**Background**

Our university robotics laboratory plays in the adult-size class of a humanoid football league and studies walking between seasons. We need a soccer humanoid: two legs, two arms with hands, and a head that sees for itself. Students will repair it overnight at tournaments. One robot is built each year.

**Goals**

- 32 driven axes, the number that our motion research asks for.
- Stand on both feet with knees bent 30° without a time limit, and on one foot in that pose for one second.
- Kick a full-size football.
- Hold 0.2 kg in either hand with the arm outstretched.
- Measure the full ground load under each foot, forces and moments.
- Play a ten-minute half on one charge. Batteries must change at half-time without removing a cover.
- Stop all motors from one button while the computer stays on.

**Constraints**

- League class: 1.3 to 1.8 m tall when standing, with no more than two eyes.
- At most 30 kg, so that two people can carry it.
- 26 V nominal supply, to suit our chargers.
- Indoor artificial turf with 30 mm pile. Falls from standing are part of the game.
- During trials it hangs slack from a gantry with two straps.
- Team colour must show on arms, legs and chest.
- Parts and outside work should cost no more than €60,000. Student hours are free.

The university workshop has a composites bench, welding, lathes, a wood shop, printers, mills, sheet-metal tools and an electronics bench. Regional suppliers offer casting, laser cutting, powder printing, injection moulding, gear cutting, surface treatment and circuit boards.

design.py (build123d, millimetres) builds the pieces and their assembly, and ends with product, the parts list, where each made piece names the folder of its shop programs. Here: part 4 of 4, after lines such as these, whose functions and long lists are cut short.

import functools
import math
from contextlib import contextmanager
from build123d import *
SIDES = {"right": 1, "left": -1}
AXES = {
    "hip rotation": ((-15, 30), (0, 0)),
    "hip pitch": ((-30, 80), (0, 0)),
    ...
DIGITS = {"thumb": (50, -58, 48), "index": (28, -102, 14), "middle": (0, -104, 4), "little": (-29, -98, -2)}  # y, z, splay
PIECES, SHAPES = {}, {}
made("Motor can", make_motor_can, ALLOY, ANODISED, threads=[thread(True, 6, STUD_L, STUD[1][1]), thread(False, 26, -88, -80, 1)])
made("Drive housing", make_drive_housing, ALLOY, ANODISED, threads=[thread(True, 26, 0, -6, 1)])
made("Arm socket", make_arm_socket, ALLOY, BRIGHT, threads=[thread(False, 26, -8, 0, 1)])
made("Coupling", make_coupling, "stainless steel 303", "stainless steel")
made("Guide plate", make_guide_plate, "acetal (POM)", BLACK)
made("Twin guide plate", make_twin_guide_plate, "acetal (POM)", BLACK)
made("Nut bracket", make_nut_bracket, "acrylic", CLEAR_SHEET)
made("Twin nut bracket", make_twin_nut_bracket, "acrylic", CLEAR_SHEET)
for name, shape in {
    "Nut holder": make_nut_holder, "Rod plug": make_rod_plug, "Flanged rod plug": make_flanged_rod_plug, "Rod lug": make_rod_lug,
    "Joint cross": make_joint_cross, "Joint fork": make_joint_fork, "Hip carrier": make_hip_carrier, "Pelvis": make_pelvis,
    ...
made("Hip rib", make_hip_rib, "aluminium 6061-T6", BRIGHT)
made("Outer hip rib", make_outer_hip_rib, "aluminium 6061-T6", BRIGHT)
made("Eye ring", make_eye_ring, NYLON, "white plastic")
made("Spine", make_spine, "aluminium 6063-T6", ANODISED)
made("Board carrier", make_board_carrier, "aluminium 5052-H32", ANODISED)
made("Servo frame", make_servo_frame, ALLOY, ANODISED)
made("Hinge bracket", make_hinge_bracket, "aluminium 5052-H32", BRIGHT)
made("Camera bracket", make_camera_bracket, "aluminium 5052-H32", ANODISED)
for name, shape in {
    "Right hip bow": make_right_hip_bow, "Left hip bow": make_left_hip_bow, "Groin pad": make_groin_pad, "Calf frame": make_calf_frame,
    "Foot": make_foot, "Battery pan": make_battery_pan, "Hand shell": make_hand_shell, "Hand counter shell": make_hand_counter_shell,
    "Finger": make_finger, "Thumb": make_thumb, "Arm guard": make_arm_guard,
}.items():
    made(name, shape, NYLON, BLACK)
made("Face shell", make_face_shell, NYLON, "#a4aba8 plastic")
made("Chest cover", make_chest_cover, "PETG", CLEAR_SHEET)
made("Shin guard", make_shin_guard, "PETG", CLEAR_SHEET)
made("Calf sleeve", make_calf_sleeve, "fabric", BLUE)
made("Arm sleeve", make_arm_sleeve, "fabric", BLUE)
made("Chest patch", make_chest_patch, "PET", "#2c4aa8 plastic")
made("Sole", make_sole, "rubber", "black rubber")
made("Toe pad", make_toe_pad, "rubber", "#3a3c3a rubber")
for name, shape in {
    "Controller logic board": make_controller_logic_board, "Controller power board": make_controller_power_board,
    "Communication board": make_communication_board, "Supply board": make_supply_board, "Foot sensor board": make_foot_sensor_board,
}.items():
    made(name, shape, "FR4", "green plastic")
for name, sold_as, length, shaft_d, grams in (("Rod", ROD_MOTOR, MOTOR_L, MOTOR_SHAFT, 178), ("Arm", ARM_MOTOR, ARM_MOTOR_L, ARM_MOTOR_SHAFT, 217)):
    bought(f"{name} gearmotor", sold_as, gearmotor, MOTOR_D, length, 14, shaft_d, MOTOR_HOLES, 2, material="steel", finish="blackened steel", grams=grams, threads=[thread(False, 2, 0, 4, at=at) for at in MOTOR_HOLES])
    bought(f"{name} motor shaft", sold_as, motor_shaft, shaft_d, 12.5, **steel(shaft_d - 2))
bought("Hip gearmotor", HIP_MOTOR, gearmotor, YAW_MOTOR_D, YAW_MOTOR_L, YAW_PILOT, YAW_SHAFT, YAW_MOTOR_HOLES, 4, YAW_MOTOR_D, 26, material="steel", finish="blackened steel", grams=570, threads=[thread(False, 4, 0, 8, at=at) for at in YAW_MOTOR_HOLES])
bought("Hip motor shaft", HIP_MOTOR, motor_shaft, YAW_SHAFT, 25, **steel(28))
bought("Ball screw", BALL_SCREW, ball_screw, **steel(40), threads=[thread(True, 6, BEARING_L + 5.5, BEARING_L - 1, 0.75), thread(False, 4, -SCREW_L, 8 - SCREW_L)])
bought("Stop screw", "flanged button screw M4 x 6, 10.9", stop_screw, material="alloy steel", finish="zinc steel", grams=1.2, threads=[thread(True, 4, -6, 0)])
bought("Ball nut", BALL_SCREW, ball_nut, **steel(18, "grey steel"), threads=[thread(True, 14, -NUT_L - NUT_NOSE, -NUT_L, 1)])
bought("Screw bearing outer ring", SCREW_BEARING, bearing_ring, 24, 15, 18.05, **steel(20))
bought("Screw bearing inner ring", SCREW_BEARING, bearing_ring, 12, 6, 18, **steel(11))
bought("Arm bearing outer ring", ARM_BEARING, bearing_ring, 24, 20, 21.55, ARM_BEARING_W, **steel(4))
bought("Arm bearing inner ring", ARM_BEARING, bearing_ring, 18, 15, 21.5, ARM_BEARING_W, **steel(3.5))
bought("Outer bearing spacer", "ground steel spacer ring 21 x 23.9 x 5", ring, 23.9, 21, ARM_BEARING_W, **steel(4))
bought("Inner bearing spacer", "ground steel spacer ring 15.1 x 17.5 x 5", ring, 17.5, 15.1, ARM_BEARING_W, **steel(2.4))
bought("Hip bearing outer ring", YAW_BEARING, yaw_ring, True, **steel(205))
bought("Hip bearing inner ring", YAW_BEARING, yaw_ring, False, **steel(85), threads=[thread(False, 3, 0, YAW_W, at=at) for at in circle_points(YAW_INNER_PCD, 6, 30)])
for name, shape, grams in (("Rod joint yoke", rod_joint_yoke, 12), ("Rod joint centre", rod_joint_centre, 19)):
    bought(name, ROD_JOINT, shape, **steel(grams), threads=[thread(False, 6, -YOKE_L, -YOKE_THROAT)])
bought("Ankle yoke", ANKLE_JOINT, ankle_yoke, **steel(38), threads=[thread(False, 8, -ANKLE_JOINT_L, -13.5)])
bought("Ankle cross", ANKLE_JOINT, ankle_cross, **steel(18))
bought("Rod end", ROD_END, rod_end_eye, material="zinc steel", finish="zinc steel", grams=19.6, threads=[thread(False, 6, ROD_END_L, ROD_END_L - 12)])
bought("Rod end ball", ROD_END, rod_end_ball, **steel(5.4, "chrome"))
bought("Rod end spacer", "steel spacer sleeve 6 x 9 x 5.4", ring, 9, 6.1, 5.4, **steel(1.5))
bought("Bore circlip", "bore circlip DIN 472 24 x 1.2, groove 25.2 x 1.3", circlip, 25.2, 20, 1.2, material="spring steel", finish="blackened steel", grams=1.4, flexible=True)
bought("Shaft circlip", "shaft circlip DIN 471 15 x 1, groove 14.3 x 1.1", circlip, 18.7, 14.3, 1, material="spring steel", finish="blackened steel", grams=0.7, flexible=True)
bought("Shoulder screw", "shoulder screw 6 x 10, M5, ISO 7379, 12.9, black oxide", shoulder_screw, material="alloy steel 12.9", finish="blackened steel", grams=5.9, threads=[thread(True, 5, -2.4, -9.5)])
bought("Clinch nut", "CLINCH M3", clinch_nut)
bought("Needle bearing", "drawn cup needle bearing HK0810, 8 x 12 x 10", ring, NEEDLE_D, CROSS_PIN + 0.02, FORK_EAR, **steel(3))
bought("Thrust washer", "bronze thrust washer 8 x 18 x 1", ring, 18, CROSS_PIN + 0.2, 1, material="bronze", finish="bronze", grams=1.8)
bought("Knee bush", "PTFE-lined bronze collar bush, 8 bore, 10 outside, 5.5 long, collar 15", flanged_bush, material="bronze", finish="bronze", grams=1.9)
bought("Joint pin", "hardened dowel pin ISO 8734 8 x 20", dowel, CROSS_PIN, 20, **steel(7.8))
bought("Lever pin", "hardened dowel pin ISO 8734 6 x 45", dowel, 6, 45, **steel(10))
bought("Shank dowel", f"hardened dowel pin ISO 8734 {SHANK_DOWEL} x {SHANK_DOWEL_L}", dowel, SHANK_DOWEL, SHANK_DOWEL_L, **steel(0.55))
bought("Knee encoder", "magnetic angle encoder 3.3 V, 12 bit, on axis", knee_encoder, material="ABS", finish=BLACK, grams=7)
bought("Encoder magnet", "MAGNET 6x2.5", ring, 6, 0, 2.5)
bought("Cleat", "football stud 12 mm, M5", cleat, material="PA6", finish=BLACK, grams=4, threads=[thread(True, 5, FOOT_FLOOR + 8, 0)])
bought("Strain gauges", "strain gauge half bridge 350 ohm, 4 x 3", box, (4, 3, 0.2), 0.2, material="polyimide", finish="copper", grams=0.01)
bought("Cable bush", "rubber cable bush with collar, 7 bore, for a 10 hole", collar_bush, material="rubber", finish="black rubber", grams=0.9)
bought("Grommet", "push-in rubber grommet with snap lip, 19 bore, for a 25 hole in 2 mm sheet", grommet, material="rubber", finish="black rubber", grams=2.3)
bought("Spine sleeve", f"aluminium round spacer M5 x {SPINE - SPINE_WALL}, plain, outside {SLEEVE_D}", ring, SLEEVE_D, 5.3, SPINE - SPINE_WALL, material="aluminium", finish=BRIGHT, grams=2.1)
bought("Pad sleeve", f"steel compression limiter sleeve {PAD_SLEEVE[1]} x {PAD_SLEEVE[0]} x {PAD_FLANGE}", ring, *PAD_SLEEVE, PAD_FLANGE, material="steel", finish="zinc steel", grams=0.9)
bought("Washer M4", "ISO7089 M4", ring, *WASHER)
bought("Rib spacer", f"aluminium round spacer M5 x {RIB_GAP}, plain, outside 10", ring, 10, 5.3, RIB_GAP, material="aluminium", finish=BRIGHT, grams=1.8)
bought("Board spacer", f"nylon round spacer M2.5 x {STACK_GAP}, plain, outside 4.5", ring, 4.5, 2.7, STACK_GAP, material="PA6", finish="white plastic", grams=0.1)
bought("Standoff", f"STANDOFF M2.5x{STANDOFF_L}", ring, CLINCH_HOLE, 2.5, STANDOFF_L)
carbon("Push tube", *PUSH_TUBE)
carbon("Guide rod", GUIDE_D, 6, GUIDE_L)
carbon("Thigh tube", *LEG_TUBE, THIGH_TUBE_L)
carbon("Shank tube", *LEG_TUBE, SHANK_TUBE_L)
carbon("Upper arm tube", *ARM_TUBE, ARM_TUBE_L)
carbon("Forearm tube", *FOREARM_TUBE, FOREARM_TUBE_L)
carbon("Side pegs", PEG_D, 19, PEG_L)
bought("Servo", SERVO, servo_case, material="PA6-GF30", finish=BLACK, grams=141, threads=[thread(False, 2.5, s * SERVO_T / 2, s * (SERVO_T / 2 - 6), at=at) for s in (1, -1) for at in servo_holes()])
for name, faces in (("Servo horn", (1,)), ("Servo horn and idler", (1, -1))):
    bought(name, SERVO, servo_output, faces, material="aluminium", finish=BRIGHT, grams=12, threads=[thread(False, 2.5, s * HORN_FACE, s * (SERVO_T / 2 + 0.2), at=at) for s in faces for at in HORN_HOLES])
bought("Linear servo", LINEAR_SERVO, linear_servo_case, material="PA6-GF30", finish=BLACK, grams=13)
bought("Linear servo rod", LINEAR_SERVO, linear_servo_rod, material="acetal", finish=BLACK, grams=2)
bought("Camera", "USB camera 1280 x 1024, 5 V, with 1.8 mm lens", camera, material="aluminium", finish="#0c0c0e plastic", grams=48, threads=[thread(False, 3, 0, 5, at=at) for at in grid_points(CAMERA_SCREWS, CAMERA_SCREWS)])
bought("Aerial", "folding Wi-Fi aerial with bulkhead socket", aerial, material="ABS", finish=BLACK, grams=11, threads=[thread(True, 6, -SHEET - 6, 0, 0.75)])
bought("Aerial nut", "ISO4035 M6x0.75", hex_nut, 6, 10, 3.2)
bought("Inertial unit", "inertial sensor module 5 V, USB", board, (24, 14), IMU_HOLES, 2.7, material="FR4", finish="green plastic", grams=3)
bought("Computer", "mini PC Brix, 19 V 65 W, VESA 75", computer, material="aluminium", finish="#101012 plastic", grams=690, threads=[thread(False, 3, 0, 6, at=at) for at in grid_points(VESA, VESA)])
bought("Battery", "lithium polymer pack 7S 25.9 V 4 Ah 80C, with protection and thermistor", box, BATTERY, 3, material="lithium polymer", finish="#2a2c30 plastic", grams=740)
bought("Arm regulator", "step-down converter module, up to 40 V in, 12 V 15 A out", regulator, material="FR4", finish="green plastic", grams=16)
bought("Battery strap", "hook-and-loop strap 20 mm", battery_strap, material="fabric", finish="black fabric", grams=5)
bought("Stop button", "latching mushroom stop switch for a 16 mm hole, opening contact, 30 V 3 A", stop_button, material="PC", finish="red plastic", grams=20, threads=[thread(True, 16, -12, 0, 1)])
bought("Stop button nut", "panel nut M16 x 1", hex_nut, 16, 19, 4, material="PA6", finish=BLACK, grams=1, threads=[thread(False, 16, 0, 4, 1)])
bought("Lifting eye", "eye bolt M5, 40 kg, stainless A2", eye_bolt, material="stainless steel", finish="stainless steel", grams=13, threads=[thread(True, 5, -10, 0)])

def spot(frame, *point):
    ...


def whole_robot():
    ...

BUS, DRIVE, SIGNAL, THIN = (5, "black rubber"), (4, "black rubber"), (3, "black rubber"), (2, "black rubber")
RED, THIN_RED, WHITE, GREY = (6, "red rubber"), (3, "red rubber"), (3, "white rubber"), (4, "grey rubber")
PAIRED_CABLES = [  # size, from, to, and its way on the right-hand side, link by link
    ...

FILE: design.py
    (SIGNAL, "fingers", "middle", [("trunk", [(98, -14, 1215), (114, -16, 1290), (132, -16, 1360), (136, -8, 1420), (143, -28, 1424)]), ("trunk loop", [(150, -58, 1396), (154, -78, 1340), (186, -78, 1312), (206, -66, 1350)]), ("upper arm loop", [(-46, -16, -40)]), ("upper arm", [(-24, -17, -66), (-16, -18, -120), (-17, -21, -195)]), ("elbow link loop", [(-14, -26, -226), (-10, -42, -265)]), ("forearm loop", [(-4, -36, -8), (0, -14, -20)]), ("forearm", [(0, -2, -28), (0, 0, -50), (0, 0, -225)]), ("hand", [(7, -1, -12), (12, -3, -33)])]),
    (THIN, "middle", "little", [("hand", [(9, -11, -42)])]),
    (THIN, "middle", "index", [("hand", [(12, 6, -49)])]),
    (THIN, "index", "thumb", [("hand", [(12, 1, -43), (12, 3, -26)])]),
    (SIGNAL, "usb", "camera", [("trunk", [(34, -1, 1430), (34, -4, 1470)]), ("trunk loop", [(60, -22, 1498)]), ("head loop", [(86, -40, 4), (68, -40, 54)]), ("head", [(44, -2, 74)])]),
    (THIN, "radio", "aerial", [("trunk", [(26, 14, 1430), (28, 8, 1470)]), ("trunk loop", [(54, 4, 1486), (92, -6, 1502)]), ("head loop", [(102, -10, 10), (70, 10, 42)]), ("head", [(64, 36, 80), (56, 40, 106), (46, 38, 110)])]),
]
SINGLE_CABLES = [
    (BUS, "logic", "logic inlet", [("trunk", [(28, -85, 1316), (61, -56, 1298), (81, -41, 1294), (90, -24, 1290), (90, 2, 1266), (91, 4, 1216), (81, -5, 1197)])]),
    (DRIVE, "computer", "computer inlet", [("trunk", [(-13, -85, 1318), (-52, -53, 1304), (-77, -41, 1298), (-89, -20, 1301), (-84, -6, 1326), (-64, -7, 1343)])]),
    (SIGNAL, "stop", "stop button", [("trunk", [(-28, -88, 1332), (-10, -84, 1368), (0, -91, 1400)])]),
    (THIN_RED, "neck", "neck regulator in", [("trunk", [(-40, -96, 1320), (-28, -90, 1306), (-17, -96, 1295)])]),
    (DRIVE, "neck regulator out", "neck pan in", [("trunk", [(14, -92, 1298), (10, -74, 1330), (-14, -64, 1395), (-22, -52, 1436), (-36, -62, 1455), (-53, -70, 1468), (-55, -70, 1486), (-40, -69, 1497)])]),
    (GREY, "ethernet", "computer ethernet", [("trunk", [(-82, -4, 1246), (-78, 6, 1280), (-66, 0, 1310)])]),
    (WHITE, "neck servos", "neck pan in", [("trunk", [(57, -7, 1269), (72, -1, 1285), (74, 4, 1320), (74, 0, 1385), (56, -12, 1412), (0, -16, 1432), (-26, -12, 1462), (-40, -20, 1488), (-43, -50, 1497), (-32, -65, 1497)])]),
    (WHITE, "neck pan out", "neck tilt in", [("trunk loop", [(40, -58, 1502), (42, -78, 1530)]), ("head loop", [(14, -44, 12), (2, -34, 26)])]),
    (THIN, "inertial usb", "inertial unit", [("trunk", [(-18, 13, 1430), (-22, 8, 1470)]), ("trunk loop", [(-34, -2, 1505)]), ("head loop", [(-38, -12, 4), (-28, -26, 48), (-10, -12, 82)]), ("head", [(0, 8, 90)])]),
]


def wiring(r):
    def lay(size, start, end, way, s="", side=1):
        own = lambda name, names: f"{s} {name}" if f"{s} {name}" in names else name
        links = [(own(link.removesuffix(" loop"), r.frames), points) for link, points in way]
        stops = [[link.replace("hand", "forearm"), spot(r.frames[link], side * x, y, z)] for link, points in links for x, y, z in points]
        r.cable(*size, [r.ports[own(start, r.ports)], *stops, r.ports[own(end, r.ports)]])

    for s, side in SIDES.items():
        for cable in PAIRED_CABLES:
            lay(*cable, s, side)
    for cable in SINGLE_CABLES:
        lay(*cable)

def show(r):
    def pose(**angles):
        move = {}
        for kind, both in angles.items():
            kind = kind.replace("_", " ")
            names = [kind] if kind.startswith(("neck", "waist")) else [f"{s} {kind}" for s in SIDES]
            move |= {name: angle - now for name, angle, now in zip(names, both if isinstance(both, tuple) else (both, both), AXES[kind][1])}
        return move

    fist = lambda angle: {name: angle for name in DIGITS}
    return [
        (1, pose(neck_tilt=-15, neck_pan=-35, waist_pitch=10, shoulder_pitch=20, shoulder_roll=20, elbow=30, **fist(70))),
        (1, pose(neck_pan=0, waist_roll=-8, hip_pitch=(55, 5), knee=(85, 10), ankle_pitch=(20, 8), hip_roll=(10, 3), arm_rotation=0, shoulder_pitch=(10, 60), elbow=(30, 80))),
        (0.5, pose(hip_pitch=(65, 5), knee=(5, 10), ankle_pitch=(-15, 8), hip_rotation=(20, 0), ankle_roll=(10, 0))),
        (1.2, pose(neck_pan=25, waist_roll=8, hip_pitch=(5, 55), knee=(10, 85), ankle_pitch=(8, 20), hip_roll=(3, 10), hip_rotation=0, ankle_roll=0, shoulder_pitch=(60, 10), elbow=(80, 30))),
        (0.5, pose(hip_pitch=(5, 65), knee=(10, 5), ankle_pitch=(8, -15), hip_rotation=(0, 20), ankle_roll=(0, 10))),
        (1.3, pose(neck_pan=0, neck_tilt=10, waist_roll=0, hip_pitch=0, knee=8, ankle_pitch=8, hip_roll=0, hip_rotation=0, ankle_roll=0, shoulder_pitch=130, shoulder_roll=30, elbow=20, **fist(0))),
        (1, {drive["joint"]: 0 for drive in r.drives}),
    ]


if __name__ == "__main__":
    robot = whole_robot()

    def copies(piece):
        shape = SHAPES[piece]()
        return [place * shape for place in robot.places[piece]]

    assembly = Compound(children=[
        *copies("Pelvis"),  # Pelvis
        *copies("Hip gearmotor"),  # Hip gearmotor
        *copies("Hip motor shaft"),  # Hip motor shaft
        *copies("Cap screw M4x12"),  # Cap screw M4x12
        *copies("Hip bearing outer ring"),  # Hip bearing outer ring
        *copies("Hip bearing inner ring"),  # Hip bearing inner ring
        *copies("Cap screw M3x16"),  # Cap screw M3x16
        *copies("Groin pad"),  # Groin pad
        *copies("Insert M4"),  # Insert M4
        *copies("Pad sleeve"),  # Pad sleeve
        *copies("Washer M4"),  # Washer M4
        *copies("Cap screw M4x16"),  # Cap screw M4x16
        *copies("Rib spacer"),  # Rib spacer
        *copies("Hip rib"),  # Hip rib
        *copies("Right hip bow"),  # Right hip bow
        *copies("Outer hip rib"),  # Outer hip rib
        *copies("Cap screw M5x70"),  # Cap screw M5x70
        *copies("Cap screw M5x55"),  # Cap screw M5x55
        *copies("Nut M5"),  # Nut M5
        *copies("Left hip bow"),  # Left hip bow
        *copies("Joint fork"),  # Joint fork
        *copies("Needle bearing"),  # Needle bearing
        *copies("Cap screw M4x14"),  # Cap screw M4x14
        *copies("Joint cross"),  # Joint cross
        *copies("Thrust washer"),  # Thrust washer
        *copies("Joint pin"),  # Joint pin
        *copies("Spine foot"),  # Spine foot
        *copies("Spine"),  # Spine
        *copies("Side pegs"),  # Side pegs
        *copies("Shoulder bar"),  # Shoulder bar
        *copies("Lifting eye"),  # Lifting eye
        *copies("Servo"),  # Servo
        *copies("Servo horn"),  # Servo horn
        *copies("Cap screw M2.5x16"),  # Cap screw M2.5x16
        *copies("Cap screw M2.5x12"),  # Cap screw M2.5x12
        *copies("Horn spacer"),  # Horn spacer
        *copies("Servo frame"),  # Servo frame
        *copies("Cap screw M2.5x25"),  # Cap screw M2.5x25
        *copies("Drive housing"),  # Drive housing
        *copies("Arm gearmotor"),  # Arm gearmotor
        *copies("Arm motor shaft"),  # Arm motor shaft
        *copies("Cap screw M2x6"),  # Cap screw M2x6
        *copies("Arm shaft"),  # Arm shaft
        *copies("Bore circlip"),  # Bore circlip
        *copies("Arm bearing outer ring"),  # Arm bearing outer ring
        *copies("Arm bearing inner ring"),  # Arm bearing inner ring
        *copies("Inner bearing spacer"),  # Inner bearing spacer
        *copies("Outer bearing spacer"),  # Outer bearing spacer
        *copies("Shaft circlip"),  # Shaft circlip
        *copies("Set screw M4x4"),  # Set screw M4x4
        *copies("Arm socket"),  # Arm socket
        *copies("Upper arm tube"),  # Upper arm tube
        *copies("Arm guard"),  # Arm guard
        *copies("Arm sleeve"),  # Arm sleeve
        *copies("Upper arm cap"),  # Upper arm cap
        *copies("Hinge bracket"),  # Hinge bracket
        *copies("Cable bush"),  # Cable bush
        *copies("Cap screw M2.5x6"),  # Cap screw M2.5x6
        *copies("Servo horn and idler"),  # Servo horn and idler
        *copies("Button screw M2.5x5"),  # Button screw M2.5x5
        *copies("Forearm cap"),  # Forearm cap
        *copies("Forearm tube"),  # Forearm tube
        *copies("Hand counter shell"),  # Hand counter shell
        *copies("Insert M3"),  # Insert M3
        *copies("Thumb"),  # Thumb
        *copies("Linear servo"),  # Linear servo
        *copies("Linear servo rod"),  # Linear servo rod
        *copies("Dowel 3x14"),  # Dowel 3x14
        *copies("Dowel 3x24"),  # Dowel 3x24
        *copies("Dowel 3x10"),  # Dowel 3x10
        *copies("Finger"),  # Finger
        *copies("Hand shell"),  # Hand shell
        *copies("Cap screw M2.5x5"),  # Cap screw M2.5x5
        *copies("Camera bracket"),  # Camera bracket
        *copies("Nut M2.5"),  # Nut M2.5
        *copies("Camera"),  # Camera
        *copies("Cap screw M3x6"),  # Cap screw M3x6
        *copies("Inertial unit"),  # Inertial unit
        *copies("Aerial"),  # Aerial
        *copies("Aerial nut"),  # Aerial nut
        *copies("Face shell"),  # Face shell
        *copies("Eye ring"),  # Eye ring
        *copies("Cap screw M3x40"),  # Cap screw M3x40
        *copies("Nut M3"),  # Nut M3
        *copies("Lock washer M4"),  # Lock washer M4
        *copies("Spine sleeve"),  # Spine sleeve
        *copies("Board carrier"),  # Board carrier
        *copies("Standoff"),  # Standoff
        *copies("Clinch nut"),  # Clinch nut
        *copies("Grommet"),  # Grommet
        *copies("Computer"),  # Computer
        *copies("Lock washer M3"),  # Lock washer M3
        *copies("Cap screw M3x8"),  # Cap screw M3x8
        *copies("Button screw M4x12"),  # Button screw M4x12
        *copies("Waist anchor"),  # Waist anchor
        *copies("Cap screw M5x40"),  # Cap screw M5x40
        *copies("Rod gearmotor"),  # Rod gearmotor
        *copies("Rod motor shaft"),  # Rod motor shaft
        *copies("Ball screw"),  # Ball screw
        *copies("Ball nut"),  # Ball nut
        *copies("Screw bearing outer ring"),  # Screw bearing outer ring
        *copies("Screw bearing inner ring"),  # Screw bearing inner ring
        *copies("Coupling"),  # Coupling
        *copies("Set screw M3x3"),  # Set screw M3x3
        *copies("Stop screw"),  # Stop screw
        *copies("Set screw M3x4"),  # Set screw M3x4
        *copies("Guide plate"),  # Guide plate
        *copies("Motor can"),  # Motor can
        *copies("Nut holder"),  # Nut holder
        *copies("Nut bracket"),  # Nut bracket
        *copies("Push tube"),  # Push tube
        *copies("Rod plug"),  # Rod plug
        *copies("Guide rod"),  # Guide rod
        *copies("Rod joint yoke"),  # Rod joint yoke
        *copies("Rod joint centre"),  # Rod joint centre
        *copies("Cap screw M6x18"),  # Cap screw M6x18
        *copies("Battery pan"),  # Battery pan
        *copies("Supply board"),  # Supply board
        *copies("Arm regulator"),  # Arm regulator
        *copies("Tapping screw 2.2x6.5"),  # Tapping screw 2.2x6.5
        *copies("Stop button"),  # Stop button
        *copies("Stop button nut"),  # Stop button nut
        *copies("Battery"),  # Battery
        *copies("Battery strap"),  # Battery strap
        *copies("Controller logic board"),  # Controller logic board
        *copies("Board spacer"),  # Board spacer
        *copies("Controller power board"),  # Controller power board
        *copies("Cap screw M2.5x14"),  # Cap screw M2.5x14
        *copies("Communication board"),  # Communication board
        *copies("Chest cover"),  # Chest cover
        *copies("Button screw M3x6"),  # Button screw M3x6
        *copies("Chest patch"),  # Chest patch
        *copies("Hip carrier"),  # Hip carrier
        *copies("Cap screw M6x35"),  # Cap screw M6x35
        *copies("Thigh head"),  # Thigh head
        *copies("Right outrigger"),  # Right outrigger
        *copies("Dowel 4x12"),  # Dowel 4x12
        *copies("Tube end"),  # Tube end
        *copies("Cap screw M8x18"),  # Cap screw M8x18
        *copies("Thigh tube"),  # Thigh tube
        *copies("Knee block"),  # Knee block
        *copies("Rod end"),  # Rod end
        *copies("Rod end ball"),  # Rod end ball
        *copies("Shank block"),  # Shank block
        *copies("Shank dowel"),  # Shank dowel
        *copies("Shank cheek"),  # Shank cheek
        *copies("Cap screw M6x55"),  # Cap screw M6x55
        *copies("Nut M6"),  # Nut M6
        *copies("Shank tube"),  # Shank tube
        *copies("Calf frame"),  # Calf frame
        *copies("Insert M2.5"),  # Insert M2.5
        *copies("Ankle yoke"),  # Ankle yoke
        *copies("Ankle cross"),  # Ankle cross
        *copies("Rod end spacer"),  # Rod end spacer
        *copies("Lever pin"),  # Lever pin
        *copies("Knee plate"),  # Knee plate
        *copies("Knee bush"),  # Knee bush
        *copies("Shoulder screw"),  # Shoulder screw
        *copies("Encoder magnet"),  # Encoder magnet
        *copies("Knee encoder"),  # Knee encoder
        *copies("Dowel 6x10"),  # Dowel 6x10
        *copies("Rod lug"),  # Rod lug
        *copies("Cap screw M4x25"),  # Cap screw M4x25
        *copies("Twin guide plate"),  # Twin guide plate
        *copies("Twin nut bracket"),  # Twin nut bracket
        *copies("Flanged rod plug"),  # Flanged rod plug
        *copies("Ankle plate"),  # Ankle plate
        *copies("Joint collar"),  # Joint collar
        *copies("Button screw M2.5x8"),  # Button screw M2.5x8
        *copies("Force sensor"),  # Force sensor
        *copies("Strain gauges"),  # Strain gauges
        *copies("Cap screw M4x22"),  # Cap screw M4x22
        *copies("Foot"),  # Foot
        *copies("Foot sensor board"),  # Foot sensor board
        *copies("Toe pad"),  # Toe pad
        *copies("Cleat"),  # Cleat
        *copies("Sole"),  # Sole
        *copies("Shin guard"),  # Shin guard
        *copies("Tapping screw 2.9x9.5"),  # Tapping screw 2.9x9.5
        *copies("Calf sleeve"),  # Calf sleeve
        *copies("Left outrigger"),  # Left outrigger
    ])

    product = {
        "name": "Sweaty adult-size soccer humanoid",
        "yearly": 1,
        "pieces": {name: PIECES[name] for name in robot.places},
        "bodies": robot.bodies,
        "joins": robot.joins,
        "joints": robot.joints,
        "loops": robot.loops,
        "couples": robot.couples,
        "drives": robot.drives,
        "tools": robot.tools,
        "tolerances": {"together": [["Knee plate", "Knee block"]]},
        "balances": True,
        "cables": robot.cables,
        "order": robot.steps[0],
        "show": [{"move": move, "seconds": seconds} for seconds, move in show(robot)],
        "spec": {"size": [None, 1720, None], "grams": 24800, "volts": 26},
    }
